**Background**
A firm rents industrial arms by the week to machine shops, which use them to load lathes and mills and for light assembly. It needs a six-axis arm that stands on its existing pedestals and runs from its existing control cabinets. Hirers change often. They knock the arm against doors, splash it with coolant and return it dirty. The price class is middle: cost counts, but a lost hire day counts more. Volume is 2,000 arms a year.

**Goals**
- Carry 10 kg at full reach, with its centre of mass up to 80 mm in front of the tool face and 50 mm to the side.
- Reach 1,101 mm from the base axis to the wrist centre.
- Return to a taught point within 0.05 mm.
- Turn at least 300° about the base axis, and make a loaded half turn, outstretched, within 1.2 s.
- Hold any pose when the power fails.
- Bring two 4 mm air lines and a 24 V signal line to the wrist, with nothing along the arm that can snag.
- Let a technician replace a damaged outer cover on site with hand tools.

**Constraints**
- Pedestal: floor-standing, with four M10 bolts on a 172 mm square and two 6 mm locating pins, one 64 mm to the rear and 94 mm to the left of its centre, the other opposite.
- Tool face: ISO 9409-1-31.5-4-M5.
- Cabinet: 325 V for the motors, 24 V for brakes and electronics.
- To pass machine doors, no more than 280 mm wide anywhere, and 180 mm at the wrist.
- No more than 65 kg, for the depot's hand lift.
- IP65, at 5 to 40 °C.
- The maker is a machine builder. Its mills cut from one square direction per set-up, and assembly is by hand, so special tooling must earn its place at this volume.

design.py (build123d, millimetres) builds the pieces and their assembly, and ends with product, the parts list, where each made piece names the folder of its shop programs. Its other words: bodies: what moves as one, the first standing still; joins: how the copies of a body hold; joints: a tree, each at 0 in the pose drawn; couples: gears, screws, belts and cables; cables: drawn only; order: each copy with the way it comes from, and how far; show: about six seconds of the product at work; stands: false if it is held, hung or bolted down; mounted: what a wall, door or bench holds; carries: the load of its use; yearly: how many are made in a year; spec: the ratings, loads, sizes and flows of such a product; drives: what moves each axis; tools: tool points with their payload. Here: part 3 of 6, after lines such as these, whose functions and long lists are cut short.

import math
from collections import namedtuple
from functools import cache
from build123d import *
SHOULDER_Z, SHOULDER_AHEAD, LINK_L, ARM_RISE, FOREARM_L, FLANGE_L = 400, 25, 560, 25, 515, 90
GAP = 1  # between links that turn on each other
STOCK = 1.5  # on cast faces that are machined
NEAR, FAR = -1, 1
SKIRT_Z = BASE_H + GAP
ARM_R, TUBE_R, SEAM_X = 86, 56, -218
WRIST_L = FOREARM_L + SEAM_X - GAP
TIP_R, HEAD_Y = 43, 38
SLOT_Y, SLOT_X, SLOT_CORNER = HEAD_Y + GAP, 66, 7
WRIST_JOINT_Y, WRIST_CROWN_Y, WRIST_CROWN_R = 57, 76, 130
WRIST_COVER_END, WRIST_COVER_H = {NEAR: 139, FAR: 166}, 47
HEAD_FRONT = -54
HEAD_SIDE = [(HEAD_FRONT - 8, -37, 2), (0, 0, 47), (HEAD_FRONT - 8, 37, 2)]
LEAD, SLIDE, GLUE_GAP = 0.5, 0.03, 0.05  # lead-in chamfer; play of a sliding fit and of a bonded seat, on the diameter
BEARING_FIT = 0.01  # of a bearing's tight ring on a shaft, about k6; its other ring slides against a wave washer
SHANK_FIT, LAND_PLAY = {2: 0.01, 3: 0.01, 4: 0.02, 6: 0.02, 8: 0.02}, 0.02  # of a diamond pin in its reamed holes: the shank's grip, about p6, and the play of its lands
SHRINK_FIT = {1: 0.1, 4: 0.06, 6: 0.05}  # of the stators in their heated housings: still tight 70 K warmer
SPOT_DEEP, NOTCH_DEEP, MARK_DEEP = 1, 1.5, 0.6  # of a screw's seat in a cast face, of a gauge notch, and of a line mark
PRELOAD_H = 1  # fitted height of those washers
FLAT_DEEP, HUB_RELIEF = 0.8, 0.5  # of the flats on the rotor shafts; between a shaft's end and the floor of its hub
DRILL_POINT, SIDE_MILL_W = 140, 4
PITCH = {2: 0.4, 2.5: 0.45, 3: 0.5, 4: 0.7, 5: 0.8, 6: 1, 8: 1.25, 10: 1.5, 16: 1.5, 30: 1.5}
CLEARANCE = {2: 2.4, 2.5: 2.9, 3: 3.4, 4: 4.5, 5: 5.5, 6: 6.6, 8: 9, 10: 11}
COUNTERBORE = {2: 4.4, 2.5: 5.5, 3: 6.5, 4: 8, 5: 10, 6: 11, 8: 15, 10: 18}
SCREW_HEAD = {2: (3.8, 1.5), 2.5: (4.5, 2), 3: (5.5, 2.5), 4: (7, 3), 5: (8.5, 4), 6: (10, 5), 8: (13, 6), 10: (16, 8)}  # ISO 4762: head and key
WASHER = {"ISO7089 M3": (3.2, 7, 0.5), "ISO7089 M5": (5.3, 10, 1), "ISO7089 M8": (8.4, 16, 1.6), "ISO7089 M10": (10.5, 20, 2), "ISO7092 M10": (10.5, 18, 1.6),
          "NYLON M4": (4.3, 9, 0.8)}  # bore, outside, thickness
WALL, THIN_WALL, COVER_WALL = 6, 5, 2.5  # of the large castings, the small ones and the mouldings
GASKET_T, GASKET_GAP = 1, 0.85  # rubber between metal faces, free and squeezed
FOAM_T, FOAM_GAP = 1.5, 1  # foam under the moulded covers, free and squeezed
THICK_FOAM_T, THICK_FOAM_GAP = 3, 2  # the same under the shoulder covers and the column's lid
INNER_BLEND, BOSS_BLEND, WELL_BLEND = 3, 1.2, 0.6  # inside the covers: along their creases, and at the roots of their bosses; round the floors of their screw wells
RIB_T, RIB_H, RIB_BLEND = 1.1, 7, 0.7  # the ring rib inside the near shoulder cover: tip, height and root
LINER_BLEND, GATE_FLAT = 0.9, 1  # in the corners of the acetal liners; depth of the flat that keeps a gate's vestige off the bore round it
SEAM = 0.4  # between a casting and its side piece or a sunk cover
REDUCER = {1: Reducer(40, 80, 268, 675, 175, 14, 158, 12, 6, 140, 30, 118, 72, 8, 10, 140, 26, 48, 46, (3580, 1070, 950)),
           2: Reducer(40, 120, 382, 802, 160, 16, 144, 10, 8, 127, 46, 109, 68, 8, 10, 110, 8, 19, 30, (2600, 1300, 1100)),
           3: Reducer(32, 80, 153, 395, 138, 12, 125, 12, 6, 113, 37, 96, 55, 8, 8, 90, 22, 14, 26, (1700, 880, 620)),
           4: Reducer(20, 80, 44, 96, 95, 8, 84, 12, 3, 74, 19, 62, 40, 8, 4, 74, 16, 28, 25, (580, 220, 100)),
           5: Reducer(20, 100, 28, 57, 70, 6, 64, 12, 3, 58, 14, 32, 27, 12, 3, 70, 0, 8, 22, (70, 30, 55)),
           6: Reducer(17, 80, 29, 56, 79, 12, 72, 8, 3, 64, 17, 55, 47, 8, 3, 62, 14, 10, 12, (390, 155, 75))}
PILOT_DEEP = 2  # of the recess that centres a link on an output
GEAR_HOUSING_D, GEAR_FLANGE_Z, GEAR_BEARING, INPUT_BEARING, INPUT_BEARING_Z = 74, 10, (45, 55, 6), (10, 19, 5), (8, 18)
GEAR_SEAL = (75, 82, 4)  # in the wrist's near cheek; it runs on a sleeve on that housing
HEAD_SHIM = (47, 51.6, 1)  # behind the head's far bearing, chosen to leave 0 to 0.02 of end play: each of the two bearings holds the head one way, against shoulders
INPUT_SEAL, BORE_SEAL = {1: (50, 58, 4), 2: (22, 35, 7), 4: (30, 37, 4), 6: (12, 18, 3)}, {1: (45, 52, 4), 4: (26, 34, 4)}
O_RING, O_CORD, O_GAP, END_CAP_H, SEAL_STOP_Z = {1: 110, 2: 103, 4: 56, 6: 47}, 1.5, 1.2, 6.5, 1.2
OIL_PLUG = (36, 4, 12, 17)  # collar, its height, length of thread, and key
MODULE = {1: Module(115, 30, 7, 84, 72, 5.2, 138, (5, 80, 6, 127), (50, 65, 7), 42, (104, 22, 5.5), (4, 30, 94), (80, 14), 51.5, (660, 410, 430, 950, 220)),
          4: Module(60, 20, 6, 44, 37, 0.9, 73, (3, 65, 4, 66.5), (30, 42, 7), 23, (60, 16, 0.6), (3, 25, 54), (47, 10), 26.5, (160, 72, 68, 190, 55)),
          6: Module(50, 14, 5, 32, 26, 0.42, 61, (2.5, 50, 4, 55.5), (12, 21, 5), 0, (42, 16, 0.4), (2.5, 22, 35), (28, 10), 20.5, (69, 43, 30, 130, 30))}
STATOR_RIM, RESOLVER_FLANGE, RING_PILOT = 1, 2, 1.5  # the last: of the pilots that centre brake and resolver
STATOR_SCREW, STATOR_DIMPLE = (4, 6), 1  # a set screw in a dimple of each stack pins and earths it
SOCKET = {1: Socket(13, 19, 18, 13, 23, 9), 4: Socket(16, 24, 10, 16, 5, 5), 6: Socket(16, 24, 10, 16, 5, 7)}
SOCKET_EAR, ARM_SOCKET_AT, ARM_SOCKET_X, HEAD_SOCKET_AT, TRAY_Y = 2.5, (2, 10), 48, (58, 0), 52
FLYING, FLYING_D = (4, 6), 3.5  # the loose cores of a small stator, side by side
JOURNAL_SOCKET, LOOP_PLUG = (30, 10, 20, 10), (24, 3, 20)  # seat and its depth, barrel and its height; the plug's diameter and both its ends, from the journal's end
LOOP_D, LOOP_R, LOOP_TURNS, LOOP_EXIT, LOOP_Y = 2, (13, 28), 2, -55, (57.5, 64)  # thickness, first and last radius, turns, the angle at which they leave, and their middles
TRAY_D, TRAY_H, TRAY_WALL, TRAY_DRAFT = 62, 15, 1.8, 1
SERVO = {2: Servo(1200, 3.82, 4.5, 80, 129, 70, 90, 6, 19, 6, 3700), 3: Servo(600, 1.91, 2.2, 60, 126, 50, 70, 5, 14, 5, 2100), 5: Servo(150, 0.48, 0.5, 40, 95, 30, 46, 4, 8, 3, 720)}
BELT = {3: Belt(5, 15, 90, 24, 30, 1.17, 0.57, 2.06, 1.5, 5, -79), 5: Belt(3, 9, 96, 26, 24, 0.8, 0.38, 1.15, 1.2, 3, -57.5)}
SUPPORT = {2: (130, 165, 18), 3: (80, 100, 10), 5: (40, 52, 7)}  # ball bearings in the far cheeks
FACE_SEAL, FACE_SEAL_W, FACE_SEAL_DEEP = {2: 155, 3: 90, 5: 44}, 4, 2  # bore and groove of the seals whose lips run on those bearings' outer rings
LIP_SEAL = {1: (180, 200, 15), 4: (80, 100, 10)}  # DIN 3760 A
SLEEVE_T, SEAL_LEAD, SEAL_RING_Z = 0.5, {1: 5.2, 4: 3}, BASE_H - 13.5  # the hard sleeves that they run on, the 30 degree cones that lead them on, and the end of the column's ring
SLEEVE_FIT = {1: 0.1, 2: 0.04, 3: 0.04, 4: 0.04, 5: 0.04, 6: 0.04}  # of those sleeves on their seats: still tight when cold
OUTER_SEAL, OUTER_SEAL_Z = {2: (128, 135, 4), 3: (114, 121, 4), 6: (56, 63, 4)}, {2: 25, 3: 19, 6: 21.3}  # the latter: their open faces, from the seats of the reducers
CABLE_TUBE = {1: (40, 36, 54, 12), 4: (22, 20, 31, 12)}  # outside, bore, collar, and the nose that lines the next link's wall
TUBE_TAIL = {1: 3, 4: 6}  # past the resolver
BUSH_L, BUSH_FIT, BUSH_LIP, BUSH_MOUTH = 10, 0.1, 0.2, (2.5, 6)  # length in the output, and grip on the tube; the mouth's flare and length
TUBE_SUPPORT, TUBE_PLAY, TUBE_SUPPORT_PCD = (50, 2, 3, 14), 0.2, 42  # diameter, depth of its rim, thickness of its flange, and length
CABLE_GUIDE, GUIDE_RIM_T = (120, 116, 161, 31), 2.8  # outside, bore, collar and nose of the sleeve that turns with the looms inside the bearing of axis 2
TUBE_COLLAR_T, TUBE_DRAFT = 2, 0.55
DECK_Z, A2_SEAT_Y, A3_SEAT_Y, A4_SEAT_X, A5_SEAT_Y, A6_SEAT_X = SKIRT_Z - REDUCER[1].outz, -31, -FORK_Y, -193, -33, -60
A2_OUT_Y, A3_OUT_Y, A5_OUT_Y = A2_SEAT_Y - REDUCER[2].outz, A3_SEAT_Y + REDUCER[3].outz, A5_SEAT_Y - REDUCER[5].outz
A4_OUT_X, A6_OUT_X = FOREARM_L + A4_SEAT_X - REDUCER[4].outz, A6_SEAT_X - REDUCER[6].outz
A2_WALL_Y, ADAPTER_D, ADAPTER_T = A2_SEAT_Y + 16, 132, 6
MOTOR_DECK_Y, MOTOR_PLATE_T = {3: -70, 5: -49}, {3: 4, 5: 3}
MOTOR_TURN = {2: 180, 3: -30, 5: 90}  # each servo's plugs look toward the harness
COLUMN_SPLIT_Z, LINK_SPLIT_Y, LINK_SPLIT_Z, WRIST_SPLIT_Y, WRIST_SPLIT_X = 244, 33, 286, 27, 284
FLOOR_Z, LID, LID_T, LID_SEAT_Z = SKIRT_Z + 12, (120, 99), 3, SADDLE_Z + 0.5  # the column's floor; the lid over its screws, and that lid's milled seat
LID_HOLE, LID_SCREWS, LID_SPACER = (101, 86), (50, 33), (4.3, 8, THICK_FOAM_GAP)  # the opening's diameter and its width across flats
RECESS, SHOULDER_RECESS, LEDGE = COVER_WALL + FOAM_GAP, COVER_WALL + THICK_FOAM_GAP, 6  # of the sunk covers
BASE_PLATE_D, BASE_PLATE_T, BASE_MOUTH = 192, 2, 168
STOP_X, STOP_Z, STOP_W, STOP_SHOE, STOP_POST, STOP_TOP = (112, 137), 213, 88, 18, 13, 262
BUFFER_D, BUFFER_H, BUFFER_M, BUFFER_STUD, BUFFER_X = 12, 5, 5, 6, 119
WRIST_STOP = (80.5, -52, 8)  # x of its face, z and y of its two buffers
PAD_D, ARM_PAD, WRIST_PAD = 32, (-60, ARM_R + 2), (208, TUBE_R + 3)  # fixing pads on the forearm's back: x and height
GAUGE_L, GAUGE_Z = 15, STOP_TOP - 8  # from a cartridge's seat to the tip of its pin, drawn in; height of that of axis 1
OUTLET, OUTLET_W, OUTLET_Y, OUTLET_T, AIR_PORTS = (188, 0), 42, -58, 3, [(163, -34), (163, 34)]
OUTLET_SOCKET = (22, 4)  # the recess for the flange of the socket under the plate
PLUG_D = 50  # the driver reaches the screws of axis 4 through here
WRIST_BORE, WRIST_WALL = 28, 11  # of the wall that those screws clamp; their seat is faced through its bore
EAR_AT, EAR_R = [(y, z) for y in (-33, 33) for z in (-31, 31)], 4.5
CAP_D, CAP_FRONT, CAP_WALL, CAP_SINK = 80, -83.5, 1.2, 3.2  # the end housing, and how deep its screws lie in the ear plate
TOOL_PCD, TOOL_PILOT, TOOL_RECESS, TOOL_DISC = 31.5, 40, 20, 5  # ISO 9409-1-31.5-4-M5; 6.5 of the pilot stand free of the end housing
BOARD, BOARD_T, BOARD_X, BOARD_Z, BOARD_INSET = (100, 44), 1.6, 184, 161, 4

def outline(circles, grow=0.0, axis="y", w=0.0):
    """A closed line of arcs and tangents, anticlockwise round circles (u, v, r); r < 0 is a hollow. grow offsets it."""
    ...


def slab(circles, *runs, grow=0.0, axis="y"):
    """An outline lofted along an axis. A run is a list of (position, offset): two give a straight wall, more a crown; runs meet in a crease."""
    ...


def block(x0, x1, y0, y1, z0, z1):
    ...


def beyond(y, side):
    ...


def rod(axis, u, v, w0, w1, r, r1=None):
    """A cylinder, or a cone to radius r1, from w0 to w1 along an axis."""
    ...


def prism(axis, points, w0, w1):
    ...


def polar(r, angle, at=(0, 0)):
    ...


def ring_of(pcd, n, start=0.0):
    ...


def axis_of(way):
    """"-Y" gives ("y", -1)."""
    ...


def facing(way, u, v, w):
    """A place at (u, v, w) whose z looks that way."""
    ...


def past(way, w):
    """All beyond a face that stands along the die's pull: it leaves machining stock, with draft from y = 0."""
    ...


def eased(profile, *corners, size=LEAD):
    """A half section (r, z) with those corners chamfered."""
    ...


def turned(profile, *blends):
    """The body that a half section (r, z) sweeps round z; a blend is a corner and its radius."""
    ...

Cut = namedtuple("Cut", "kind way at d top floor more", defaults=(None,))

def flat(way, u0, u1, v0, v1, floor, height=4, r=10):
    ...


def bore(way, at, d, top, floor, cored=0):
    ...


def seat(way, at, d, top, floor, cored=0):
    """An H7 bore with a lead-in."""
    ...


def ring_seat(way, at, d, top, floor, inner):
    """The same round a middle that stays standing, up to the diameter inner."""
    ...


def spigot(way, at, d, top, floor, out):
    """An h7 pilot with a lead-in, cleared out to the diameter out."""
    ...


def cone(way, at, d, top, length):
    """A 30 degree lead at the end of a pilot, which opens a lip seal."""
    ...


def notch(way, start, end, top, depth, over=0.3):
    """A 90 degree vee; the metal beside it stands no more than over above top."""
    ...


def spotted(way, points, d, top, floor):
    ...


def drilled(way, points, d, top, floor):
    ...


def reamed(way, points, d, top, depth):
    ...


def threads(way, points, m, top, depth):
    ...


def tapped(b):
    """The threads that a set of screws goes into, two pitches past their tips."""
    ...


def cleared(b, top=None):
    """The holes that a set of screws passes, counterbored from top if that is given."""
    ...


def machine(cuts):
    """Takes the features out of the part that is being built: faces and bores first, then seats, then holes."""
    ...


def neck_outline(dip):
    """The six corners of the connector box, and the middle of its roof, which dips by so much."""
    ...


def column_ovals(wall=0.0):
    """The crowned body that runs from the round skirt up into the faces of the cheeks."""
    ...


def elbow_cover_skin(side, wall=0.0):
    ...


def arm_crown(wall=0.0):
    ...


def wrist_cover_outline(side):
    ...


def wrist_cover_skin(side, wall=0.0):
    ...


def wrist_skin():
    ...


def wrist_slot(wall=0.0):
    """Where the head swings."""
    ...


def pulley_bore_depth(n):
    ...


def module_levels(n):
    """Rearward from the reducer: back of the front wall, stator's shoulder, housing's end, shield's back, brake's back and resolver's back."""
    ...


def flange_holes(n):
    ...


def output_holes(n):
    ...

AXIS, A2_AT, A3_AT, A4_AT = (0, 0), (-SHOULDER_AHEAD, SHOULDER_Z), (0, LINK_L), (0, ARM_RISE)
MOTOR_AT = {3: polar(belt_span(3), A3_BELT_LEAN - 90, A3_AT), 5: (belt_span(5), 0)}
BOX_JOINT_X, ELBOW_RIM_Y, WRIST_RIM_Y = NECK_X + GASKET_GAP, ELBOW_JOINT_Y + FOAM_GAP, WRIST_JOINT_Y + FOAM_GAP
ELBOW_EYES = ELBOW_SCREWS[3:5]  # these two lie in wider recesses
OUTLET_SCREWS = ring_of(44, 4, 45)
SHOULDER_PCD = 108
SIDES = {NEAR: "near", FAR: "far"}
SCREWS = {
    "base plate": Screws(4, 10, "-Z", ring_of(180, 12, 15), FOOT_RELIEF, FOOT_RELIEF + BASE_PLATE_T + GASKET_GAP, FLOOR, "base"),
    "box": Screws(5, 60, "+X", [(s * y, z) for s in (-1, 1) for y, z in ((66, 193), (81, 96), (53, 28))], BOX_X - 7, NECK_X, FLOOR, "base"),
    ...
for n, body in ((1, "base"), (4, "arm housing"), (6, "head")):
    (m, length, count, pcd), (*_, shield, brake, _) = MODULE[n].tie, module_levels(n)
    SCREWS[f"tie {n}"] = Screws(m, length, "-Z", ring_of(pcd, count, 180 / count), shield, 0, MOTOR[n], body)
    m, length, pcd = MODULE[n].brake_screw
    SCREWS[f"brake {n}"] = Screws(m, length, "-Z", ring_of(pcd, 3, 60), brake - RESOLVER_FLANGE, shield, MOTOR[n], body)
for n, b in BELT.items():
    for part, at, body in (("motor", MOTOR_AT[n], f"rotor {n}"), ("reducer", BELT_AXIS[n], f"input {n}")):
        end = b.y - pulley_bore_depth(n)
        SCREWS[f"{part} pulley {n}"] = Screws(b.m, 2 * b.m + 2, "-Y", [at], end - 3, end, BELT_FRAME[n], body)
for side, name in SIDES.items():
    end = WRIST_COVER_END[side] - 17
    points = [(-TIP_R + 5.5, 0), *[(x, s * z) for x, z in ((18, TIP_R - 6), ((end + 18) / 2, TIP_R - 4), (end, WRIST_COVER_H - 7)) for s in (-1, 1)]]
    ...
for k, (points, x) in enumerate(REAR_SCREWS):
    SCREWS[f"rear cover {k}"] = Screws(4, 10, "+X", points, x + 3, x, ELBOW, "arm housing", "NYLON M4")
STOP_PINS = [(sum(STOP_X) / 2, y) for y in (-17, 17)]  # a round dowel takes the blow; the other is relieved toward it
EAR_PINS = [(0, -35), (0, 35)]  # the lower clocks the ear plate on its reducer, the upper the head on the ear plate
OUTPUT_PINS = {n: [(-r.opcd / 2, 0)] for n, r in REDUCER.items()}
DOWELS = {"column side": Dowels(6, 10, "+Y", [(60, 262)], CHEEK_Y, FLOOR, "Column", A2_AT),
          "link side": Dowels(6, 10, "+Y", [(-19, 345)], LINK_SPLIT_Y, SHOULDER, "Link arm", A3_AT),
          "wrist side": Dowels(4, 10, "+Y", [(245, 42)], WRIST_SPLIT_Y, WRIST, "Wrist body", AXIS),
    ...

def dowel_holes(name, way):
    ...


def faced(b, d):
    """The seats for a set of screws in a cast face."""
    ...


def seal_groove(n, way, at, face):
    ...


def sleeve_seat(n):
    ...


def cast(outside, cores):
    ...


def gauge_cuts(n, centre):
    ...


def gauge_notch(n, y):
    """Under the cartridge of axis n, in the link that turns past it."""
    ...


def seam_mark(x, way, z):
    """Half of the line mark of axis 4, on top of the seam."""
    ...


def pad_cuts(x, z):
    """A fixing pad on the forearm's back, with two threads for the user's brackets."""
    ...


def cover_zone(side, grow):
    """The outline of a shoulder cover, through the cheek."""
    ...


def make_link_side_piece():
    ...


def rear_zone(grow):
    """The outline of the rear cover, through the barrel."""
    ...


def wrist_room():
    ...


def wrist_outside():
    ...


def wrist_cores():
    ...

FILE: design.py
def wrist_cuts():
    r4, r5, (x, z, y) = REDUCER[4], REDUCER[5], WRIST_STOP
    out4, out5, (journal, _, width), (_, input_d, input_w), mouth = SCREWS["output 4"], SCREWS["output 5"], GEAR_BEARING, INPUT_BEARING, A5_SEAT_Y - INPUT_BEARING_Z[0]
    return [spigot("+X", AXIS, sleeve_seat(4), A4_OUT_X + PILOT_DEEP, WRIST_L, 2 * TUBE_R + 10), cone("+X", AXIS, sleeve_seat(4), A4_OUT_X + PILOT_DEEP, SEAL_LEAD[4]),
            seat("+X", AXIS, r4.outd, A4_OUT_X + PILOT_DEEP, A4_OUT_X, CABLE_TUBE[4][0]), drilled("+X", out4.at, CLEARANCE[out4.m], A4_OUT_X, A4_OUT_X - WRIST_WALL - 0.5), dowel_holes("output 4", "+X"),
            bore("+X", AXIS, CABLE_TUBE[4][2] + 0.2, A4_OUT_X, A4_OUT_X - TUBE_COLLAR_T),
            bore("+X", AXIS, WRIST_BORE, A4_OUT_X, A4_OUT_X - WRIST_WALL - 0.5), Cut("back", "+X", [AXIS], PLUG_D - 2, out4.seat, out4.seat - SIDE_MILL_W, WRIST_BORE), seam_mark(WRIST_L, -1, TUBE_R - 1),
            flat("+Y", SLOT_X - 18, WRIST_SPLIT_X, -75, 75, WRIST_SPLIT_Y, 36), tapped(SCREWS["wrist side"]), tapped(SCREWS["wrist seam"]), dowel_holes("wrist side", "+Y"),
            spigot("+Y", AXIS, r5.hollow - SLIDE, mouth, A5_OUT_Y, GEAR_SEAL[0] + 1.5), ring_seat("+Y", AXIS, GEAR_SEAL[1], -SLOT_Y, -SLOT_Y - GEAR_SEAL[2], r5.outd),
            Cut("journal", "+Y", [AXIS], journal + BEARING_FIT, A5_OUT_Y, A5_OUT_Y - width, r5.nose + 7),
            Cut("round", "+Y", [AXIS], journal + 3, A5_OUT_Y - width, A5_OUT_Y - width - 0.5, r5.nose + 7), dowel_holes("output 5", "+Y"),
            bore("+Y", AXIS, input_d - 3, mouth, -WRIST_JOINT_Y - 3), seat("+Y", AXIS, input_d + GLUE_GAP, mouth, A5_SEAT_Y - INPUT_BEARING_Z[1] - input_w),
            flat("-Y", -58, WRIST_COVER_END[NEAR] + 8, -62, 62, -WRIST_JOINT_Y), spotted("-Y", out5.at, SCREW_HEAD[out5.m][0] + 0.5, -WRIST_JOINT_Y, out5.seat), *cleared(out5), tapped(SCREWS["near wrist cover"]),
            flat("-Y", 77, 131, -34.8, 34.8, MOTOR_DECK_Y[5], 10, 4), tapped(SCREWS["plate 5"]),
            bore("-Y", OUTLET, 66, OUTLET_Y - 3, OUTLET_Y), spotted("-Y", [OUTLET], OUTLET_SOCKET[0] + 1, OUTLET_Y, OUTLET_Y + OUTLET_SOCKET[1]), threads("-Y", [OUTLET], 16, OUTLET_Y + OUTLET_SOCKET[1], 10), tapped(SCREWS["outlet"]),
            spotted("-Y", AIR_PORTS, 22, OUTLET_Y, OUTLET_Y + 3), threads("-Y", AIR_PORTS, 10, OUTLET_Y + 3, 16), *gauge_cuts(5, AXIS), *pad_cuts(*WRIST_PAD),
            spotted("-X", [(-y, z), (y, z)], BUFFER_D + 1, x - 3, x), threads("-X", [(-y, z), (y, z)], BUFFER_M, x, BUFFER_STUD + 1.5), bore("-X", AXIS, PLUG_D, SLOT_X - 1, SLOT_X + THIN_WALL + 1)]


def make_wrist_body():
    with BuildPart() as wrist:
        add(cast(wrist_outside(), wrist_cores()))
        machine(wrist_cuts())
    return wrist.part


@cache
def wrist_side_outside():
    with BuildPart() as outside:
        add(wrist_skin())
        add(prism("z", [(-99, WRIST_SPLIT_Y - STOCK), (WRIST_SPLIT_X + 1.5, WRIST_SPLIT_Y - STOCK), (WRIST_SPLIT_X, 99), (-99, 99)], -99, 99), mode=Mode.INTERSECT)
    return outside.part


@cache
def wrist_side_cores():
    with BuildPart() as inside:
        add(wrist_room())
        add(block(-99, WRIST_SPLIT_X - 5, WRIST_SPLIT_Y - 10, 99, -99, 99), mode=Mode.INTERSECT)
        add(rod("y", *AXIS, SLOT_Y - 3, 60, SUPPORT[5][1] / 2 - 3))
    return [inside.part, wrist_slot()]


def wrist_side_cuts():
    _, outer, width = SUPPORT[5]
    return [flat("-Y", SLOT_X - 18, WRIST_SPLIT_X + 14, -70, 70, WRIST_SPLIT_Y), dowel_holes("wrist side", "-Y"),
            seat("-Y", AXIS, outer + SLIDE, SLOT_Y, SLOT_Y + 1 + width + HEAD_SHIM[2], outer - 6), bore("+Y", AXIS, TRAY_D + 1, WRIST_JOINT_Y, TRAY_Y, outer - 6),
            flat("+Y", -58, WRIST_COVER_END[FAR] + 12, -62, 62, WRIST_JOINT_Y), tapped(SCREWS["far wrist cover"]), *cleared(SCREWS["wrist side"], WRIST_JOINT_Y - 2),
            faced(SCREWS["wrist seam"], 8), *cleared(SCREWS["wrist seam"]), spotted("+Y", SCREWS["socket 6"].at, 10, TRAY_Y + 3, TRAY_Y), tapped(SCREWS["socket 6"]),
            flat("-Y", WRIST_SPLIT_X - SEAM, WRIST_SPLIT_X + 24, -66, 66, TUBE_R + 1, 38)]


@cache
def make_wrist_side_piece():
    with BuildPart() as side:
        add(cast(wrist_side_outside(), wrist_side_cores()))
        machine(wrist_side_cuts())
    return side.part


# ---------------------------------------------------------------- head
@cache
def head_outside():
    y = HEAD_Y + STOCK
    with BuildPart() as outside:
        add(slab(HEAD_SIDE, [(-y, -4.5), (0, 0), (y, -4.5)]))
        add(rod("y", *AXIS, HEAD_Y, SLOT_Y + 1 + SUPPORT[5][2] + STOCK, SUPPORT[5][0] / 2 + 4, SUPPORT[5][0] / 2 + STOCK))  # journal of the support bearing
        add(past("-X", HEAD_FRONT), mode=Mode.SUBTRACT)
    return outside.part


@cache
def head_cores():
    r = REDUCER[6].pilot / 2 - STOCK
    with BuildPart() as core:
        add(turned([(0, -75), (r, -75), (r, 0), (r - 2, 24), (r - 14, 37), (0, 37)]).moved(facing("+X", *AXIS, 0)))
        add(rod("y", *AXIS, 0, 65, JOURNAL_SOCKET[0] / 2 - STOCK))
    return [core.part]


def head_cuts():
    d, _, width = SUPPORT[5]
    return [flat("-Y", -70, 60, -58, 58, -HEAD_Y), seat("-Y", AXIS, GEAR_HOUSING_D, -HEAD_Y, A5_SEAT_Y), tapped(SCREWS["flange 5"]), dowel_holes("flange 5", "-Y"), gauge_notch(5, -HEAD_Y),
            spigot("+Y", AXIS, d + BEARING_FIT, SLOT_Y + 1 + width, SLOT_Y + 1, d + 12), Cut("round", "+Y", [AXIS], d + 4, SLOT_Y + 3, HEAD_Y, 140), seal_groove(5, "+Y", AXIS, HEAD_Y),
            seat("+Y", AXIS, JOURNAL_SOCKET[0], SLOT_Y + 1 + width, SLOT_Y + 1 + width - JOURNAL_SOCKET[1]),
            flat("-X", -52, 52, -52, 52, HEAD_FRONT), seat("-X", AXIS, REDUCER[6].pilot, HEAD_FRONT, 4, REDUCER[6].pilot - 3), tapped(SCREWS["ears"]), dowel_holes("ears", "-X")]


def make_head():
    with BuildPart() as head:
        add(cast(head_outside(), head_cores()))
        machine(head_cuts())
    return head.part


# ================================================================ mouldings
# A cover is its outer body less its room and the wells for its screws; the mould's halves are made from the same three.
def wells(b, wide=()):
    """Recesses for the heads of a set of screws, drafted, with their holes."""
    head, hole = WASHER[b.washer][1] / 2 + 0.2 if b.washer else SCREW_HEAD[b.m][0] / 2 + 0.8, CLEARANCE[b.m] / 2
    shapes = {r: turned([(0, -abs(b.seat - b.face) - 2), (hole, -abs(b.seat - b.face) - 2), (hole, 0), (r, 0), (r + 1, 30), (0, 30)], *[((r, 0), WELL_BLEND)] * (not b.washer)) for r in (head, head + 3)}
    return [facing(b.way, *p, b.seat) * shapes[head + 3 * (p in wide)] for p in b.at]


def bosses(b, middle, wide=()):
    """What surrounds those recesses inside a long cover, each tied to the rim."""
    side, r = axis_of(b.way)[1], SCREW_HEAD[b.m][0] / 2 + 2.6
    return [slab([(*p, r + 3 * (p in wide)), (*polar(12, math.degrees(math.atan2(p[1] - middle(p)[1], p[0] - middle(p)[0])), p), r + 3 * (p in wide) + 1)], [(b.face - side * 8, -0.3), (b.face + side * 30, 1.2)]) for p in b.at]


def blended(room, standing, radius=BOSS_BLEND):
    """A cover's room less the bosses that stand in it, each blended into the shell; the open side of a long cover's room stays square."""
    mouths = room.faces().filter_by(Plane.XZ)
    for boss in standing:
        rest = room - boss
        room = rest.fillet(radius, [e for e in new_edges(room, boss, combined=rest) if all(mouth.distance_to(e @ 0.5) > 0.01 for mouth in mouths)])
    return room


def collar_r(b):
    return SCREW_HEAD[b.m][0] / 2


@cache
def long_cover(kind, side):
    """Outer body, room, wells and the y of the rim of an elbow or wrist cover, and the collars that stand through its foam on the casting."""
    b = SCREWS[f"{SIDES[side]} {kind} cover"]
    skin, rim, middle = (elbow_cover_skin, ELBOW_RIM_Y, lambda p: (10, min(p[1], LINK_L))) if kind == "elbow" else (wrist_cover_skin, WRIST_RIM_Y, lambda p: (max(p[0], 0), 0))
    collars = [rod("y", *p, b.face, side * rim, collar_r(b)) - rod("y", *p, b.face, side * rim, CLEARANCE[b.m] / 2) for p in b.at]
    return skin(side), blended(skin(side, COVER_WALL), bosses(b, middle, ELBOW_EYES)), wells(b, ELBOW_EYES), rim, collars


def make_long_cover(kind, side):
    outer, room, recesses, rim, collars = long_cover(kind, side)
    with BuildPart() as cover:
        add(outer)
        add(room, mode=Mode.SUBTRACT)
        add(beyond(rim, side), mode=Mode.INTERSECT)
        add(recesses, mode=Mode.SUBTRACT)
        add(collars)
    return cover.part


def make_near_elbow_cover():
    return make_long_cover("elbow", NEAR)


def make_far_elbow_cover():
    return make_long_cover("elbow", FAR)


def make_near_wrist_cover():
    return make_long_cover("wrist", NEAR)


def make_far_wrist_cover():
    return make_long_cover("wrist", FAR)


def shoulder_rib(b):
    """Runs through the bosses of the near shoulder cover, and holds its rim down on the foam between them."""
    r, tip = SHOULDER_PCD / 2, RIB_T / 2
    return facing(b.way, *A2_AT, b.face) * turned([(r - tip, -3), (r + tip, -3), (r + tip + 0.4, 20), (r - tip - 0.4, 20)]) - column_ovals(COVER_WALL + RIB_H)


@cache
def sunk_cover(name):
    """The face that a sunk cover lies flush with, all that lies outside its room within its outline, and its wells."""
    side = NEAR if name.startswith("near") else FAR
    skin, zone = (arm_crown, rear_zone(0)) if name == "rear cover" else (column_ovals, cover_zone(side, 0))
    sets = [b for key, b in SCREWS.items() if key.startswith(name)]
    posts = [facing(b.way, *p, b.face) * Solid.make_cone(6.5, 7.2, 20) for b in sets for p in b.at]
    room = blended(skin(COVER_WALL), [shoulder_rib(sets[0]) + posts], RIB_BLEND) if side == NEAR else blended(skin(COVER_WALL), posts)
    return skin(), zone - room, [w for b in sets for w in wells(b)]


def make_sunk_cover(name):
    outer, shell, recesses = sunk_cover(name)
    with BuildPart() as cover:
        add(shell)
        add(outer, mode=Mode.INTERSECT)
        add(recesses, mode=Mode.SUBTRACT)
    return cover.part


def make_near_shoulder_cover():
    return make_sunk_cover("near shoulder cover")


def make_far_shoulder_cover():
    return make_sunk_cover("far shoulder cover")


def make_rear_cover():
    return make_sunk_cover("rear cover")


def cable_tube_end(n):
    return module_levels(n)[5] - REDUCER[n].depth - REDUCER[n].outz - TUBE_TAIL[n]


def cable_tube_section(n):
    (od, bore_d, collar, nose), end, slope = CABLE_TUBE[n], cable_tube_end(n), math.tan(math.radians(TUBE_DRAFT))
    return eased([(bore_d / 2 + slope * nose, nose), (od / 2 - slope * nose, nose), (od / 2, TUBE_COLLAR_T), (collar / 2, TUBE_COLLAR_T), (collar / 2, 0), (od / 2, 0),
                  (od / 2 + slope * end, end), (bore_d / 2 + slope * end, end)], 0, 6, size=0.4)


def gate_flat(d):
    return block(d / 2 - GATE_FLAT, d, -d, d, -d, d)


def make_cable_tube(n):
    """Lines the spinning bore. That of axis 1 is moulded, and its collar is shut in under the column; that of axis 4 is thin stainless tube, carried at both ends."""
    od, bore_d, collar, _ = CABLE_TUBE[n]
    if n == 4:
        return tube(od, bore_d, cable_tube_end(n), TUBE_COLLAR_T)
    with BuildPart() as liner:
        add(turned(cable_tube_section(n), *[((od / 2, z), LINER_BLEND) for z in (0, TUBE_COLLAR_T)]))
        add(gate_flat(collar), mode=Mode.SUBTRACT)
    return liner.part


def cable_guide_section():
    (od, bore_d, rim, nose), back, slope = CABLE_GUIDE, -GUIDE_RIM_T, math.tan(math.radians(TUBE_DRAFT))
    return eased([(bore_d / 2, nose), (od / 2 - slope * nose, nose), (od / 2, back + 2), (rim / 2 - 7, back + 2), (rim / 2 - 6, 0), (rim / 2, 0), (rim / 2, back), (bore_d / 2 + slope * (nose - back), back)], 1, size=0.6)


def make_cable_guide():
    """Turns with the link arm round its motor and the looms, which so touch nothing that stands still; the support bearing shuts its rim in."""
    od, bore_d, rim, _ = CABLE_GUIDE
    with BuildPart() as guide:
        add(turned(cable_guide_section(), ((od / 2, 2 - GUIDE_RIM_T), LINER_BLEND), ((bore_d / 2, -GUIDE_RIM_T), LINER_BLEND + 2)))
        add(gate_flat(rim), mode=Mode.SUBTRACT)
    return guide.part


def make_loop_tray():
    """The flat leads of axis 6 coil in it, and leave by the gap in its wall; its tongue is screwed down under their socket."""
    r, lean, holes = TRAY_D / 2, TRAY_H * math.tan(math.radians(TRAY_DRAFT)), SCREWS["socket 6"].at
    gap = [Wire.make_polygon([(0, 0, z), *[(*polar(TRAY_D, -LOOP_EXIT + turn), z) for turn in turns]]) for z, turns in ((TRAY_WALL, (-40, 7)), (TRAY_H + 1, (-42, 9)))]
    with BuildPart() as tray:
        add(turned([(r - TRAY_WALL, 0), (r, 0), (r - lean, TRAY_H), (r - TRAY_WALL + lean, TRAY_H)]))
        add(Solid.make_loft(gap, True), mode=Mode.SUBTRACT)
        with BuildSketch():
            Circle(r - 0.5)
            add(Face(outline([(r / 2, holes[0][1], 4), *[(*p, 4) for p in holes], (r / 2, holes[1][1], 4)], 0, "z")))
            Circle(LOOP_PLUG[0] / 2 + 1, mode=Mode.SUBTRACT)
            with Locations(holes):
                Circle(CLEARANCE[3] / 2, mode=Mode.SUBTRACT)
        extrude(amount=TRAY_WALL, dir=(0, 0, 1))
        fillet(tray.edges().filter_by(GeomType.CIRCLE).filter_by(lambda e: abs(e.radius - (r - TRAY_WALL)) < 0.1 and abs(e.arc_center.Z - TRAY_WALL) < 0.01), LINER_BLEND)
    return tray.part


def make_cover_seal(name):
    """Foam strip on the ledge under a sunk cover."""
    side = NEAR if name.startswith("near") else FAR
    skin, zone = (arm_crown, rear_zone) if name == "rear cover" else (column_ovals, lambda grow: cover_zone(side, grow))
    recess, thickness = (RECESS, FOAM_T) if name == "rear cover" else (SHOULDER_RECESS, THICK_FOAM_T)
    with BuildPart() as cord:
        add(zone(-1) - zone(1 - LEDGE))
        add(skin(recess - thickness), mode=Mode.INTERSECT)
        add(skin(recess), mode=Mode.SUBTRACT)
    return cord.part


# ================================================================ flat pieces, each on z = 0
def gasket_on(piece, b):
    """A foam gasket with the shape of a casting's joint face, and holes for the collars of its cover."""
    place = facing(b.way, 0, 0, b.face)
    rim = place.inverse() * max((f for f in piece.faces().filter_by(Plane(place)) if abs((f.center() - place.position).dot(Plane(place).z_dir)) < 0.01), key=lambda f: f.area)
    with BuildPart() as gasket:
        with BuildSketch():
            add(rim)
            with Locations([(u, -v) for u, v in b.at]):
                Circle(collar_r(b) + 0.1, mode=Mode.SUBTRACT)
        extrude(amount=FOAM_T, dir=(0, 0, 1))
    return gasket.part


@cache
def make_elbow_gasket():
    return gasket_on(make_link_side_piece(), SCREWS["far elbow cover"])


def make_far_wrist_gasket():
    return gasket_on(make_wrist_side_piece(), SCREWS["far wrist cover"])


def make_near_wrist_gasket():
    b = SCREWS["near wrist cover"]
    with BuildPart() as gasket:
        with BuildSketch():
            add(Face(outline(wrist_cover_outline(NEAR), 0, "z")))
            add(Face(outline(wrist_cover_outline(NEAR), -THIN_WALL, "z")), mode=Mode.SUBTRACT)
            with Locations(b.at):
                Circle(4.8)
                Circle(collar_r(b) + 0.1, mode=Mode.SUBTRACT)
        extrude(amount=FOAM_T, dir=(0, 0, 1))
    return gasket.part


def make_box_gasket():
    b = SCREWS["box"]
    with BuildPart() as gasket:
        with BuildSketch():
            add(Face(outline(neck_outline(-1), -0.5, "z")))
            add(Face(outline(neck_outline(-1), -WALL - 0.5, "z")), mode=Mode.SUBTRACT)
            for y, z in b.at:
                add(Face(outline([(y, z, 7), (y * 1.09, z + (z - 100) * 0.08, 5)], 0, "z")))
            with Locations(b.at):
                Circle(CLEARANCE[b.m] / 2, mode=Mode.SUBTRACT)
        extrude(amount=GASKET_T, dir=(0, 0, 1))
    return gasket.part


def make_base_gasket():
    with BuildPart() as gasket:
        with BuildSketch():
            Circle(BASE_PLATE_D / 2)
            Circle(BASE_MOUTH / 2, mode=Mode.SUBTRACT)
            with Locations(SCREWS["base plate"].at):
                Circle(CLEARANCE[4] / 2, mode=Mode.SUBTRACT)
        extrude(amount=GASKET_T)
    return gasket.part


def make_base_plate():
    with BuildPart() as plate:
        with BuildSketch():
            Circle(BASE_PLATE_D / 2)
            with Locations(SCREWS["base plate"].at):
                Circle(CLEARANCE[4] / 2, mode=Mode.SUBTRACT)
        extrude(amount=BASE_PLATE_T)
    return plate.part


def make_column_lid():
    with BuildPart() as lid:
        with BuildSketch():
            RectangleRounded(*LID, 8)
            with Locations(SCREWS["lid"].at):
                Circle(CLEARANCE[4] / 2, mode=Mode.SUBTRACT)
        extrude(amount=LID_T)
    return lid.part


def make_lid_gasket():
    """A ring of foam; the lid is screwed down on four spacers that stand in it."""
    with BuildPart() as gasket:
        with BuildSketch():
            RectangleRounded(*LID, 8)
            with Locations(SCREWS["lid"].at):
                Circle(LID_SPACER[1] / 2 + 0.1, mode=Mode.SUBTRACT)
        extrude(amount=THICK_FOAM_T)
        with BuildSketch():
            Circle(LID_HOLE[0] / 2)
            Rectangle(LID[0], LID_HOLE[1], mode=Mode.INTERSECT)
        extrude(amount=THICK_FOAM_T, mode=Mode.SUBTRACT)
    return gasket.part


def make_outlet_gasket():
    with BuildPart() as gasket:
        with BuildSketch():
            RectangleRounded(OUTLET_W, OUTLET_W, 5)
            Circle(OUTLET_SOCKET[0] / 2 + 1, mode=Mode.SUBTRACT)
            with Locations(OUTLET_SCREWS):
                Circle(CLEARANCE[3] / 2, mode=Mode.SUBTRACT)
        extrude(amount=GASKET_T)
    return gasket.part


def make_motor_plate(n):
    """Carries a belt's motor, and slides on its slots to tighten the belt; round the motor's axis."""
    s, b, turn = SERVO[n], SCREWS[f"plate {n}"], MOTOR_TURN[n] % -90
    holes, slots = ring_of(s.pcd, 4, 45 + turn), [(u - MOTOR_AT[n][0], v - MOTOR_AT[n][1]) for u, v in b.at]
    if n == 3:
        rim = [(*holes[2], 5.5), (*holes[3], 5.5), (*holes[0], 5.5), *[(u, v + 2, 6) for u, v in (slots[3], slots[1])]]
    else:
        rim = [(slots[0][0] - 3, slots[0][1], 5), (slots[2][0] + 2, slots[2][1], 5), (*holes[3], 5), (*holes[0], 5), (slots[3][0] + 2, slots[3][1], 5), (slots[1][0] - 3, slots[1][1], 5)]
    with BuildPart() as plate:
        with BuildSketch():
            add(Face(outline(rim, 0, "z")))
            Circle(s.pilot / 2 + 0.1, mode=Mode.SUBTRACT)
            with Locations(holes):
                Circle(CLEARANCE[s.m] / 2, mode=Mode.SUBTRACT)
            with Locations(slots):
                SlotCenterToCenter(4, CLEARANCE[b.m], rotation=90 if n == 3 else 0, mode=Mode.SUBTRACT)
        extrude(amount=MOTOR_PLATE_T[n], dir=(0, 0, 1))
    return plate.part


def make_resolver_board():
    with BuildPart() as board:
        with BuildSketch():
            Rectangle(*BOARD)
            with GridLocations(BOARD[0] - 2 * BOARD_INSET, BOARD[1] - 2 * BOARD_INSET, 2, 2):
                Circle(1.6, mode=Mode.SUBTRACT)
        extrude(amount=BOARD_T)
    return board.part


# ================================================================ milled pieces
def ear_plate_cuts():
    t, r = HEAD_FRONT - A6_SEAT_X, REDUCER[6]
    return [seat("+Z", AXIS, r.pilot, t, -1), drilled("+Z", flange_holes(6) + EAR_AT, CLEARANCE[r.m], t, -0.5), reamed("+Z", EAR_PINS, DOWELS["ears"].d, t, t + 0.5),
            spotted("-Z", flange_holes(6), SCREW_HEAD[r.m][0] + 0.5, 0, CAP_SINK)]


def make_ear_plate():
    """Between head and axis 6 reducer; its four ears take the corner screws."""
    with BuildPart() as plate:
        with BuildSketch() as plan:
            Circle(CAP_D / 2)
            Rectangle(2 * HEAD_Y, 2 * CAP_D, mode=Mode.INTERSECT)
            for y, z in EAR_AT:
                SlotCenterPoint((y / 2, z / 2), (y, z), 2 * EAR_R)
            fillet([v for v in plan.vertices() if abs(math.hypot(v.X, v.Y) - CAP_D / 2) < 0.01 and min(abs(v.X), abs(v.Y)) > 15], 4.5)
        extrude(amount=HEAD_FRONT - A6_SEAT_X)
        machine(ear_plate_cuts())
    return plate.part


def outlet_plate_cuts():
    return [Cut("round", "+Z", [AXIS], 30, OUTLET_T + 2, OUTLET_T, 64), drilled("+Z", OUTLET_SCREWS, CLEARANCE[3], OUTLET_T, -0.5)]


def make_outlet_plate():
    with BuildPart() as plate:
        with BuildSketch():
            RectangleRounded(OUTLET_W, OUTLET_W, 5)
        extrude(amount=OUTLET_T + 1.5)
        machine(outlet_plate_cuts())
    return plate.part


STOP_L, STOP_H, BUFFER_Z = STOP_X[1] - STOP_X[0], STOP_TOP - STOP_Z, SKIRT_Z + 6 - STOP_Z


def stop_block_cuts():
    b, pins = SCREWS["stop"], DOWELS["stop"]
    holes = [(0, y) for _, y in b.at]
    return [*[flat("+Z", -25, 25, *sorted((s * STOP_POST / 2, s * 60)), STOP_SHOE, STOP_H - STOP_SHOE + 1, 8) for s in SIDES],
            spotted("+Z", holes, COUNTERBORE[b.m], STOP_SHOE, b.seat - STOP_Z), drilled("+Z", holes, CLEARANCE[b.m], b.seat - STOP_Z, -0.5),
            reamed("-Z", [(0, y) for _, y in STOP_PINS], pins.d, 0, pins.length / 2 + 0.5), threads("+Y", [(BUFFER_X - sum(STOP_X) / 2, BUFFER_Z)], BUFFER_M, STOP_POST / 2, STOP_POST + 1.6),
            threads("+X", [(0, GAUGE_Z - STOP_Z)], 5, STOP_L / 2, 7), drilled("+X", [(0, GAUGE_Z - STOP_Z)], 5 - PITCH[5], STOP_L / 2, -STOP_L / 2 - 0.5)]


def make_stop_block():
    with BuildPart() as stop:
        with BuildSketch():
            RectangleRounded(STOP_L, STOP_W, 3)
        extrude(amount=STOP_H)
        machine(stop_block_cuts())
    return stop.part


# ================================================================ turned pieces: a half section (r, z) and the holes in it, but for flange and end housing
def cup_bore(n):
    """The bore round a reducer's flexspline, in which a motor housing centres."""
    return round(REDUCER[n].size * 2.54) + 1


def cup_wall(n):
    """The room round a flexspline, and its wall; the teeth are left out."""
    return (0.2, 0.25) if n == 5 else (0.3, 0.8)


def wave_width(n):
    return {1: 20, 2: 20, 3: 16, 4: 10, 5: 5.2, 6: 9}[n]


def stator_middle(n):
    return module_levels(n)[1] - MODULE[n].stack / 2


def motor_housing_section(n):
    """Seal, bearing and stator go in from the rear, each against a shoulder."""
    m, (wall, shoulder, end, *_), (shaft, seal, _) = MODULE[n], module_levels(n), INPUT_SEAL[n]
    seat_r, stator_r, pilot_r, front = (m.bearing[1] + SLIDE) / 2, (m.stator - SHRINK_FIT[n]) / 2, (cup_bore(n) - SLIDE) / 2, wall + m.bearing[2]
    return eased([(shaft / 2 + 2, 2), (pilot_r, 2), (pilot_r, 0), (m.od / 2, 0), (m.od / 2, end), (stator_r, end), (stator_r, shoulder), (m.stator / 2 - STATOR_RIM, shoulder),
                  (m.stator / 2 - STATOR_RIM, wall), (seat_r, wall), (seat_r, front), (seal / 2, front), (seal / 2, SEAL_STOP_Z), (shaft / 2 + 2, SEAL_STOP_Z)], 1, 3, 5, 9, 11, size=0.3)


def motor_housing_cuts(n):
    """The long holes for the tie screws are drilled from both ends."""
    b, m, end = SCREWS[f"tie {n}"], MODULE[n], module_levels(n)[2]
    return [drilled("-Z", b.at, CLEARANCE[b.m], end, end / 2 + 1), drilled("+Z", b.at, CLEARANCE[b.m], 0, end / 2 - 1),
            threads("+X", [(0, stator_middle(n))], STATOR_SCREW[0], m.od / 2, (m.od - m.stator) / 2 + 2)]


def make_motor_housing(n):
    with BuildPart() as housing:
        add(turned(motor_housing_section(n)))
        machine(motor_housing_cuts(n))
    return housing.part


def end_shield_section(n):
    m, (_, _, end, back, *_) = MODULE[n], module_levels(n)
    seat_r, floor = (m.bearing[1] + SLIDE) / 2, end + 2 - m.bearing[2] - PRELOAD_H
    pilot_r = (m.stator - SHRINK_FIT[n] - SLIDE) / 2
    return eased([(seat_r, end + 2), (pilot_r, end + 2), (pilot_r, end), (m.od / 2, end), (m.od / 2, back), (seat_r - 2, back), (seat_r - 2, floor), (seat_r, floor)], 0, 1, 4, 5, size=0.3)

def end_shield_cuts(n):
    tie, brake, (_, _, end, back, *_) = SCREWS[f"tie {n}"], SCREWS[f"brake {n}"], module_levels(n)
    return [drilled("-Z", tie.at, CLEARANCE[tie.m] - 0.2, back, end + 0.5), threads("-Z", brake.at, brake.m, back, end - back + 3.5),
            drilled("-Z", [(MODULE[n].socket, 0)], SOCKET[n].hole, back, end + 2.5), *([] if n in FLYING else [tapped(SCREWS[f"socket {n}"])])]


def make_end_shield(n):
    with BuildPart() as shield:
        add(turned(end_shield_section(n)))
        machine(end_shield_cuts(n))
    return shield.part


def rotor_shaft_seats(n, stock=0.0):
    """Diameter, front and rear of each step: wave generator, journal, two collars, rotor, spacer, journal, brake, resolver. stock: on the journals, before grinding."""
    m, (wall, shoulder, end, shield, brake, resolver) = MODULE[n], module_levels(n)
    d, rotor_end = m.bearing[0], shoulder - m.stack - 2
    levels = [3 + wave_width(n), 3, wall, shoulder + 4, shoulder + 2, rotor_end, end + 2, shield - 1, brake - 2, resolver]
    collar = d + round(0.3 * (m.bearing[1] - d), 1)
    journal = d + BEARING_FIT + stock
    sizes = [REDUCER[n].shaft - GLUE_GAP, journal, collar, m.rotor + 3, m.rotor - GLUE_GAP, collar, journal, d - 1 - GLUE_GAP, d - 2 - GLUE_GAP]
    return list(zip(sizes, levels, levels[1:]))


def rotor_nose(n, stock=0.0):
    """Diameter, front and rear of the end of a hollow shaft, which runs in a seal in the reducer's output."""
    return BORE_SEAL[n][0] + stock, REDUCER[n].depth + output_back(n) - 0.6, 3 + wave_width(n)


def rotor_shaft_section(n, stock=0.0):
    seats, r = rotor_shaft_seats(n, stock), MODULE[n].bore / 2
    points = eased([(r, seats[0][1]), *[(d / 2, z) for d, front, rear in seats for z in (front, rear)], (r, seats[-1][2])], 1, 3, 10, 14, 16, 18, size=0.25)
    if n not in BORE_SEAL:
        return points
    d, front, rear = rotor_nose(n, stock)
    return [(r, front), (BORE_SEAL[n][0] / 2 - 0.7, front), (d / 2, front - 1.2), (d / 2, rear), *points[1:]]


def rotor_flats(n):
    """From the axis to the flat that drives the wave generator, and to the one that brake disc and resolver rotor share."""
    return REDUCER[n].shaft / 2 - FLAT_DEEP, MODULE[n].bearing[0] / 2 - 1 - FLAT_DEEP


def rotor_shaft_cuts(n):
    seats, (front, rear) = rotor_shaft_seats(n), rotor_flats(n)
    return [flat(way, x - GLUE_GAP / 2, x + 13, -22, 22, shoulder, abs(end - shoulder) + 1, 6) for way, x, end, shoulder in (("+Z", front, *seats[0][1:]), ("-Z", rear, seats[-1][2], seats[-2][1]))]


def make_rotor_shaft(n):
    with BuildPart() as shaft:
        add(turned(rotor_shaft_section(n)))
        machine(rotor_shaft_cuts(n))
    return shaft.part


ADAPTER_NOSE = A2_WALL_Y + ADAPTER_T - A2_SEAT_Y - REDUCER[2].depth  # from the motor's face to the reducer's back


def motor_adapter_section():
    """Centres in the reducer's own bore, and carries the seal of the motor's shaft."""
    pilot_r, neck_r, seat_r, (shaft, seal, width), end = (cup_bore(2) - SLIDE) / 2, REDUCER[2].pilot / 2 - 0.25, SERVO[2].pilot / 2, INPUT_SEAL[2], ADAPTER_NOSE + 2
    return eased([(seal / 2, end), (pilot_r, end), (pilot_r, ADAPTER_NOSE - O_GAP), (neck_r, ADAPTER_NOSE - O_GAP), (neck_r, ADAPTER_T), (ADAPTER_D / 2, ADAPTER_T), (ADAPTER_D / 2, 0),
                  (seat_r, 0), (seat_r, 3), (shaft / 2 + 2, 3), (shaft / 2 + 2, end - width), (seal / 2, end - width)], 0, 1, 6, 7)


def motor_adapter_cuts():
    """The motor's threads are blind: the oil stands behind them."""
    b = tapped(SCREWS["motor 2"])
    return [drilled("-Z", SCREWS["adapter"].at, CLEARANCE[6], 0, ADAPTER_T + 0.5), threads("-Z", b.at, b.d, 0, abs(b.top - b.floor))]


def make_motor_adapter():
    with BuildPart() as adapter:
        add(turned(motor_adapter_section()))
        machine(motor_adapter_cuts())
    return adapter.part


def tube_bush_section():
    """From the face of the output of axis 4; the wrist shuts its collar in. Its pilot swells to a sliding fit when the tube is pressed in."""
    (od, bore_d, collar, nose), (flare, mouth) = CABLE_TUBE[4], BUSH_MOUTH
    lip, grip, pilot_r, nose_r = bore_d / 2 - BUSH_LIP, (od - BUSH_FIT) / 2, (REDUCER[4].hollow - SLIDE - BUSH_FIT) / 2, WRIST_BORE / 2 - 0.5
    return eased([(lip + flare, nose), (nose_r, nose), (nose_r, TUBE_COLLAR_T), (collar / 2, TUBE_COLLAR_T), (collar / 2, 0), (pilot_r, 0), (pilot_r, -BUSH_L),
                  (grip, -BUSH_L), (grip, TUBE_COLLAR_T), (lip, TUBE_COLLAR_T), (lip, nose - mouth)], 1, 6, 7, size=0.4)


def make_tube_bush():
    return turned(tube_bush_section())


def tube_support_section():
    """From the back of the resolver of axis 4, on which its rim centres; it stands clear of the rotor's end."""
    (od, bore_d, *_), (d, rim, flange, length), (flare, mouth) = CABLE_TUBE[4], TUBE_SUPPORT, BUSH_MOUTH
    lip, seat_r, rim_r, rotor_r, floor = bore_d / 2 - BUSH_LIP, (od + TUBE_PLAY) / 2, (MODULE[4].resolver[0] + SLIDE) / 2, resolver_gap(4) / 2 + 0.75, -TUBE_TAIL[4] - 0.5
    return eased([(rim_r, rim), (d / 2, rim), (d / 2, -flange), (seat_r + 3, -flange), (seat_r + 3, -length), (lip + flare, -length), (lip, mouth - length), (lip, floor),
                  (seat_r, floor), (seat_r, -1), (rotor_r, -1), (rotor_r, 0), (rim_r, 0)], 0, 4, 9)


def tube_support_cuts():
    b = SCREWS["tube support"]
    return [drilled("-Z", b.at, CLEARANCE[b.m], -TUBE_SUPPORT[2], 0.5)]


def make_tube_support():
    with BuildPart() as support:
        add(turned(tube_support_section()))
        machine(tube_support_cuts())
    return support.part


def gear_housing_section():
    """Centres the circular spline of axis 5 in the head, and carries the head's near bearing."""
    r, (_, outer, width) = REDUCER[5], GEAR_BEARING
    od, spline, seat_r, cup = (GEAR_HOUSING_D - SLIDE) / 2, (r.od + SLIDE) / 2, (outer + SLIDE) / 2, cup_bore(5) / 2 + 0.5
    return eased([(spline, 0.3), (od, 0.3), (od, GEAR_FLANGE_Z), (r.nose / 2, GEAR_FLANGE_Z), (r.nose / 2, r.outz + width), (seat_r, r.outz + width), (seat_r, r.outz), (cup, r.outz), (cup, r.ft), (spline, r.ft)], 0, 1, 5, size=0.3)


def gear_housing_cuts():
    return [drilled("+Z", flange_holes(5), CLEARANCE[REDUCER[5].m], GEAR_FLANGE_Z, REDUCER[5].ft - 0.5)]


def make_gear_housing():
    with BuildPart() as housing:
        add(turned(gear_housing_section()))
        machine(gear_housing_cuts())
    return housing.part


def input_shaft_seats(stock=0.0):
    """Diameter and both ends of each step of the input shaft of axis 5: wave generator, journal, collar, journal, pulley."""
    (d, od, width), (inner, outer), tip = INPUT_BEARING, INPUT_BEARING_Z, stub_thread(5)[0]
    levels = [cup_rim(5), cup_rim(5) + wave_width(5), inner + width, outer, tip - pulley_bore_depth(5), tip]
    return list(zip([REDUCER[5].shaft - GLUE_GAP, d + BEARING_FIT + stock, d + 2.5, d + BEARING_FIT + stock, SERVO[5].shaft - SLIDE], levels, levels[1:]))


def input_shaft_section(stock=0.0):
    seats = input_shaft_seats(stock)
    return eased([(0, seats[0][1]), *[(d / 2, z) for d, *ends in seats for z in ends], (0, seats[-1][2])], 1, 3, 8, 10, size=0.3)


def input_shaft_cuts():
    (_, z0, z1), *_, (_, z2, tip) = input_shaft_seats()
    cam, pulley = REDUCER[5].shaft / 2 - FLAT_DEEP - GLUE_GAP / 2, 0.4 * SERVO[5].shaft - SLIDE / 2
    return [flat("-Z", cam, cam + 9, -12, 12, z1, z1 - z0 + 1, 4), flat("+Z", pulley, pulley + 9, -12, 12, z2, tip - z2 + 1, 4), threads("+Z", [AXIS], BELT[5].m, tip, tip - stub_thread(5)[1])]


def make_input_shaft():
    with BuildPart() as shaft:
        add(turned(input_shaft_section()))
        machine(input_shaft_cuts())
    return shaft.part


TOOL_H = FLANGE_L + A6_OUT_X  # from the output's face to the tool's


def tool_flange_section():
    r, pilot_r = REDUCER[6], (REDUCER[6].hollow - SLIDE) / 2
    return eased([(0, TOOL_H - 6), (TOOL_RECESS / 2, TOOL_H - 6), (TOOL_RECESS / 2, TOOL_H), (TOOL_PILOT / 2, TOOL_H), (TOOL_PILOT / 2, TOOL_DISC), (r.outd / 2, TOOL_DISC), (r.outd / 2, 0),
                  (pilot_r, 0), (pilot_r, -3), (0, -3)], 2, 3, 5, 8)


def tool_flange_cuts():
    places = ring_of(TOOL_PCD, 8, -90)
    return [reamed("+Z", places[:1], 5, TOOL_H, 7), threads("+Z", places[1:], 5, TOOL_H, 8), notch("+Z", (0, TOOL_PILOT / 2 - 0.7), (0, TOOL_PILOT / 2 + 1), TOOL_H, MARK_DEEP),
            spotted("+Z", output_holes(6), 6, TOOL_DISC, TOOL_DISC - 3), drilled("+Z", output_holes(6), CLEARANCE[3], TOOL_DISC, -0.5), reamed("+Z", OUTPUT_PINS[6], DOWELS["output 6"].d, TOOL_DISC, TOOL_DISC + 0.5)]


def make_tool_flange():
    with BuildPart() as flange:
        add(turned(tool_flange_section()))
        machine(tool_flange_cuts())
    return flange.part


def end_housing_section():
    """Centres on the reducer's nose, carries the outer seal, and hides the screws of the tool flange."""
    (_, seal, width), stop = OUTER_SEAL[6], OUTER_SEAL_Z[6] - REDUCER[6].ft
    h, grip_r, mouth_r = A6_SEAT_X - REDUCER[6].ft - CAP_FRONT, REDUCER[6].nose / 2 + SLIDE, TOOL_PILOT / 2 + 0.3
    return eased([(mouth_r, h), (CAP_D / 2 - 1.5, h), (CAP_D / 2, h - 1.5), (CAP_D / 2, 0), (grip_r, 0), (grip_r, stop - width - 1), (seal / 2, stop - width - 0.3),
                  (seal / 2, stop), (seal / 2 - 1.5, stop), (seal / 2 - 1.5, h - CAP_WALL), (mouth_r, h - CAP_WALL)], 3, 4)


def end_housing_cuts():
    """The reducer's screws come from behind, through ear plate and flange; the line mark faces that of the tool flange."""
    b, front = tapped(SCREWS["flange 6"]), A6_SEAT_X - REDUCER[6].ft - CAP_FRONT
    return [threads("-Z", b.at, b.d, 0, abs(b.top - b.floor)), notch("+Z", (0, TOOL_PILOT / 2), (0, TOOL_PILOT / 2 + 6), front, MARK_DEEP / 2)]


def make_end_housing():
    with BuildPart() as housing:
        add(turned(end_housing_section()))
        machine(end_housing_cuts())
    return housing.part


# ================================================================ bought parts, to their outside sizes
UP = (Align.CENTER, Align.CENTER, Align.MIN)


def tube(od, bore_d, z0, z1):
    return turned([(bore_d / 2, z0), (od / 2, z0), (od / 2, z1), (bore_d / 2, z1)])


@cache
def make_screw(m, length):
    head, key = SCREW_HEAD[m]
    with BuildPart() as screw:
        add(turned(eased([(0, m), (head / 2, m), (head / 2, 0), (m / 2, 0), (m / 2, -length), (0, -length)], 1, 4, size=0.1 * m)))
        with BuildSketch(Plane.XY.offset(m)):
            RegularPolygon(key / 2, 6, major_radius=False)
        extrude(amount=-0.55 * m, mode=Mode.SUBTRACT)
    return screw.part


@cache
def make_washer(size):
    bore_d, od, thickness = size
    return tube(od, bore_d, 0, thickness)


def wave_washer(bearing, outer):
    # Bore, outside and fitted height of the wave washer behind a bearing's outer or inner ring; it is drawn flat
    d, od, _ = bearing
    width = min(round(0.13 * (od - d), 1) + 0.6, 4)
    return (od - 0.4 - 2 * width, od - 0.4, PRELOAD_H) if outer else (d + 0.4, d + 0.4 + 1.4 * width, PRELOAD_H)


@cache
def make_dowel(d, length):
    return turned(eased([(0, 0), (d / 2, 0), (d / 2, length), (0, length)], 1, 2, size=0.4))


@cache
def make_diamond_pin(d, length):
    """The shank is p6; the head, which starts just under the joint, is a sliding fit and keeps two lands, across x."""
    shank, head, neck = (d + SHANK_FIT[d]) / 2, (d - LAND_PLAY) / 2, length / 2 - 0.5
    with BuildPart() as pin:
        add(turned(eased([(0, 0), (shank, 0), (shank, neck), (head, neck), (head, length), (0, length)], 1, 4, size=0.4)))
        add([prism("z", [(s * 0.3 * d, 0), (0, 0.65 * d), (s * d, d), (s * d, -d), (0, -0.65 * d)], neck, length) for s in (-1, 1)], mode=Mode.SUBTRACT)
    return pin.part


@cache
def make_set_screw():
    m, length = STATOR_SCREW
    with BuildPart() as screw:
        add(turned(eased([(0, 0), (m / 2, 0), (m / 2, -length), (0, -length)], 2, size=0.7)))
        with BuildSketch():
            RegularPolygon(m / 4, 6, major_radius=False)
        extrude(amount=-0.6 * m, mode=Mode.SUBTRACT)
    return screw.part


def make_shaft_seal(size):
    """Its open side, up, faces the lubricant, or on a turning joint the wet; the lip is drawn as it lies on the shaft."""
    r, outer, width = size[0] / 2, size[1] / 2, size[2]
    return turned([(r + 0.6, 0), (outer, 0), (outer, width), (outer - 0.9, width), (outer - 0.9, 1), (r + 1.5, 1), (r + 1.2, 0.9 * width), (r + 0.5, 0.9 * width), (r, 0.7 * width)])


def make_face_seal(n):
    """Drawn as fitted: stretched into its groove, with the lip lying on the bearing."""
    r, top = FACE_SEAL[n] / 2, FACE_SEAL_DEEP + GAP * (2 if n == 5 else 1)
    return turned([(r, 0), (r + FACE_SEAL_W - 0.4, 0), (r + FACE_SEAL_W - 0.4, 1.3), (r + 1.7, 1.3), (r + 3.3, top), (r + 2.4, top), (r + 0.4, 1.6), (r, 1.6)])


def sleeve(d, bore_d, length):
    return turned([(bore_d / 2, 0), (d / 2, 0), (d / 2, length - 0.6), (d / 2 - 0.35, length), (bore_d / 2, length)])


def make_seal_sleeve(n):
    return sleeve(LIP_SEAL[n][0], sleeve_seat(n) - SLEEVE_FIT[n], (SKIRT_Z - SEAL_RING_Z if n == 1 else A4_OUT_X + PILOT_DEEP - WRIST_L) - SEAL_LEAD[n])


def make_gear_sleeve():
    """Covers all of the gear housing's flange that stands out of the head."""
    return sleeve(GEAR_SEAL[0], GEAR_HOUSING_D - SLIDE - SLEEVE_FIT[5], GEAR_FLANGE_Z - A5_SEAT_Y - HEAD_Y)


def make_outer_sleeve(n):
    """Round the nose of reducer 2 or 3, from its flange, or round the disc of the tool flange."""
    r = REDUCER[n]
    inner, length = (r.outd, TOOL_DISC) if n == 6 else (r.nose, OUTER_SEAL_Z[n] + OUTER_SEAL[n][2] + 1 - r.ft)
    return sleeve(OUTER_SEAL[n][0], inner - SLEEVE_FIT[n], length)


def make_o_ring(n):
    with BuildPart() as ring:
        Torus((O_RING[n] + O_CORD) / 2, O_CORD / 2)
    return ring.part


def make_end_cap(n):
    r = REDUCER[n].hollow / 2
    return turned(eased([(0, 0), (r, 0), (r, -END_CAP_H), (r - 1.5, -END_CAP_H), (r - 1.5, -1.5), (0, -1.5)], 2))


def make_oil_plug():
    (collar, height, length, key), r = OIL_PLUG, REDUCER[2].hollow / 2
    with BuildPart() as plug:
        add(turned(eased([(0, height), (collar / 2, height), (collar / 2, 0), (r, 0), (r, -length), (0, -length)], 1, 4, size=1)))
        with BuildSketch(Plane.XY.offset(height)):
            RegularPolygon(key / 2, 6, major_radius=False)
        extrude(amount=-0.45 * key, mode=Mode.SUBTRACT)
    return plug.part


@cache
def make_bearing_ring(size, outer):
    d, od, width = size
    play = SLIDE if outer else 0
    land, race, edge = d / 2 + (0.18 if outer else 0.16) * (od - d), d / 2 + 0.09 * (od - d) + play, 0.3 * width + play
    track = [(land, width), (land, width - edge), (race, width - edge), (race, edge), (land, edge), (land, 0)]
    return turned(eased([(od / 2, 0), (od / 2, width), *track], 0, 1, size=0.3) if outer else [(d / 2, 0), (d / 2, width), *track])


def make_lip_seal(n):
    """Its open side faces out, against the wet; the lip is drawn as it lies on the shaft."""
    d, od, width = LIP_SEAL[n]
    r, lip = d / 2, 0.72 * width
    return turned([(r + 2.2, 0), (od / 2, 0), (od / 2, width), (od / 2 - 2.5, width), (od / 2 - 2.5, 2.8), (r + 3.6, 2.8), (r + 3.6, lip + 2.3), (r + 2.3, lip + 2.3), (r, lip), (r + 2, 2.8)])


def output_back(n):
    """The rear face of a reducer's output, from which its flexspline hangs."""
    return REDUCER[n].outz - 1.5 * REDUCER[n].om - 5


def cup_rim(n):
    return 0.8 if n == 5 else 3 - REDUCER[n].depth
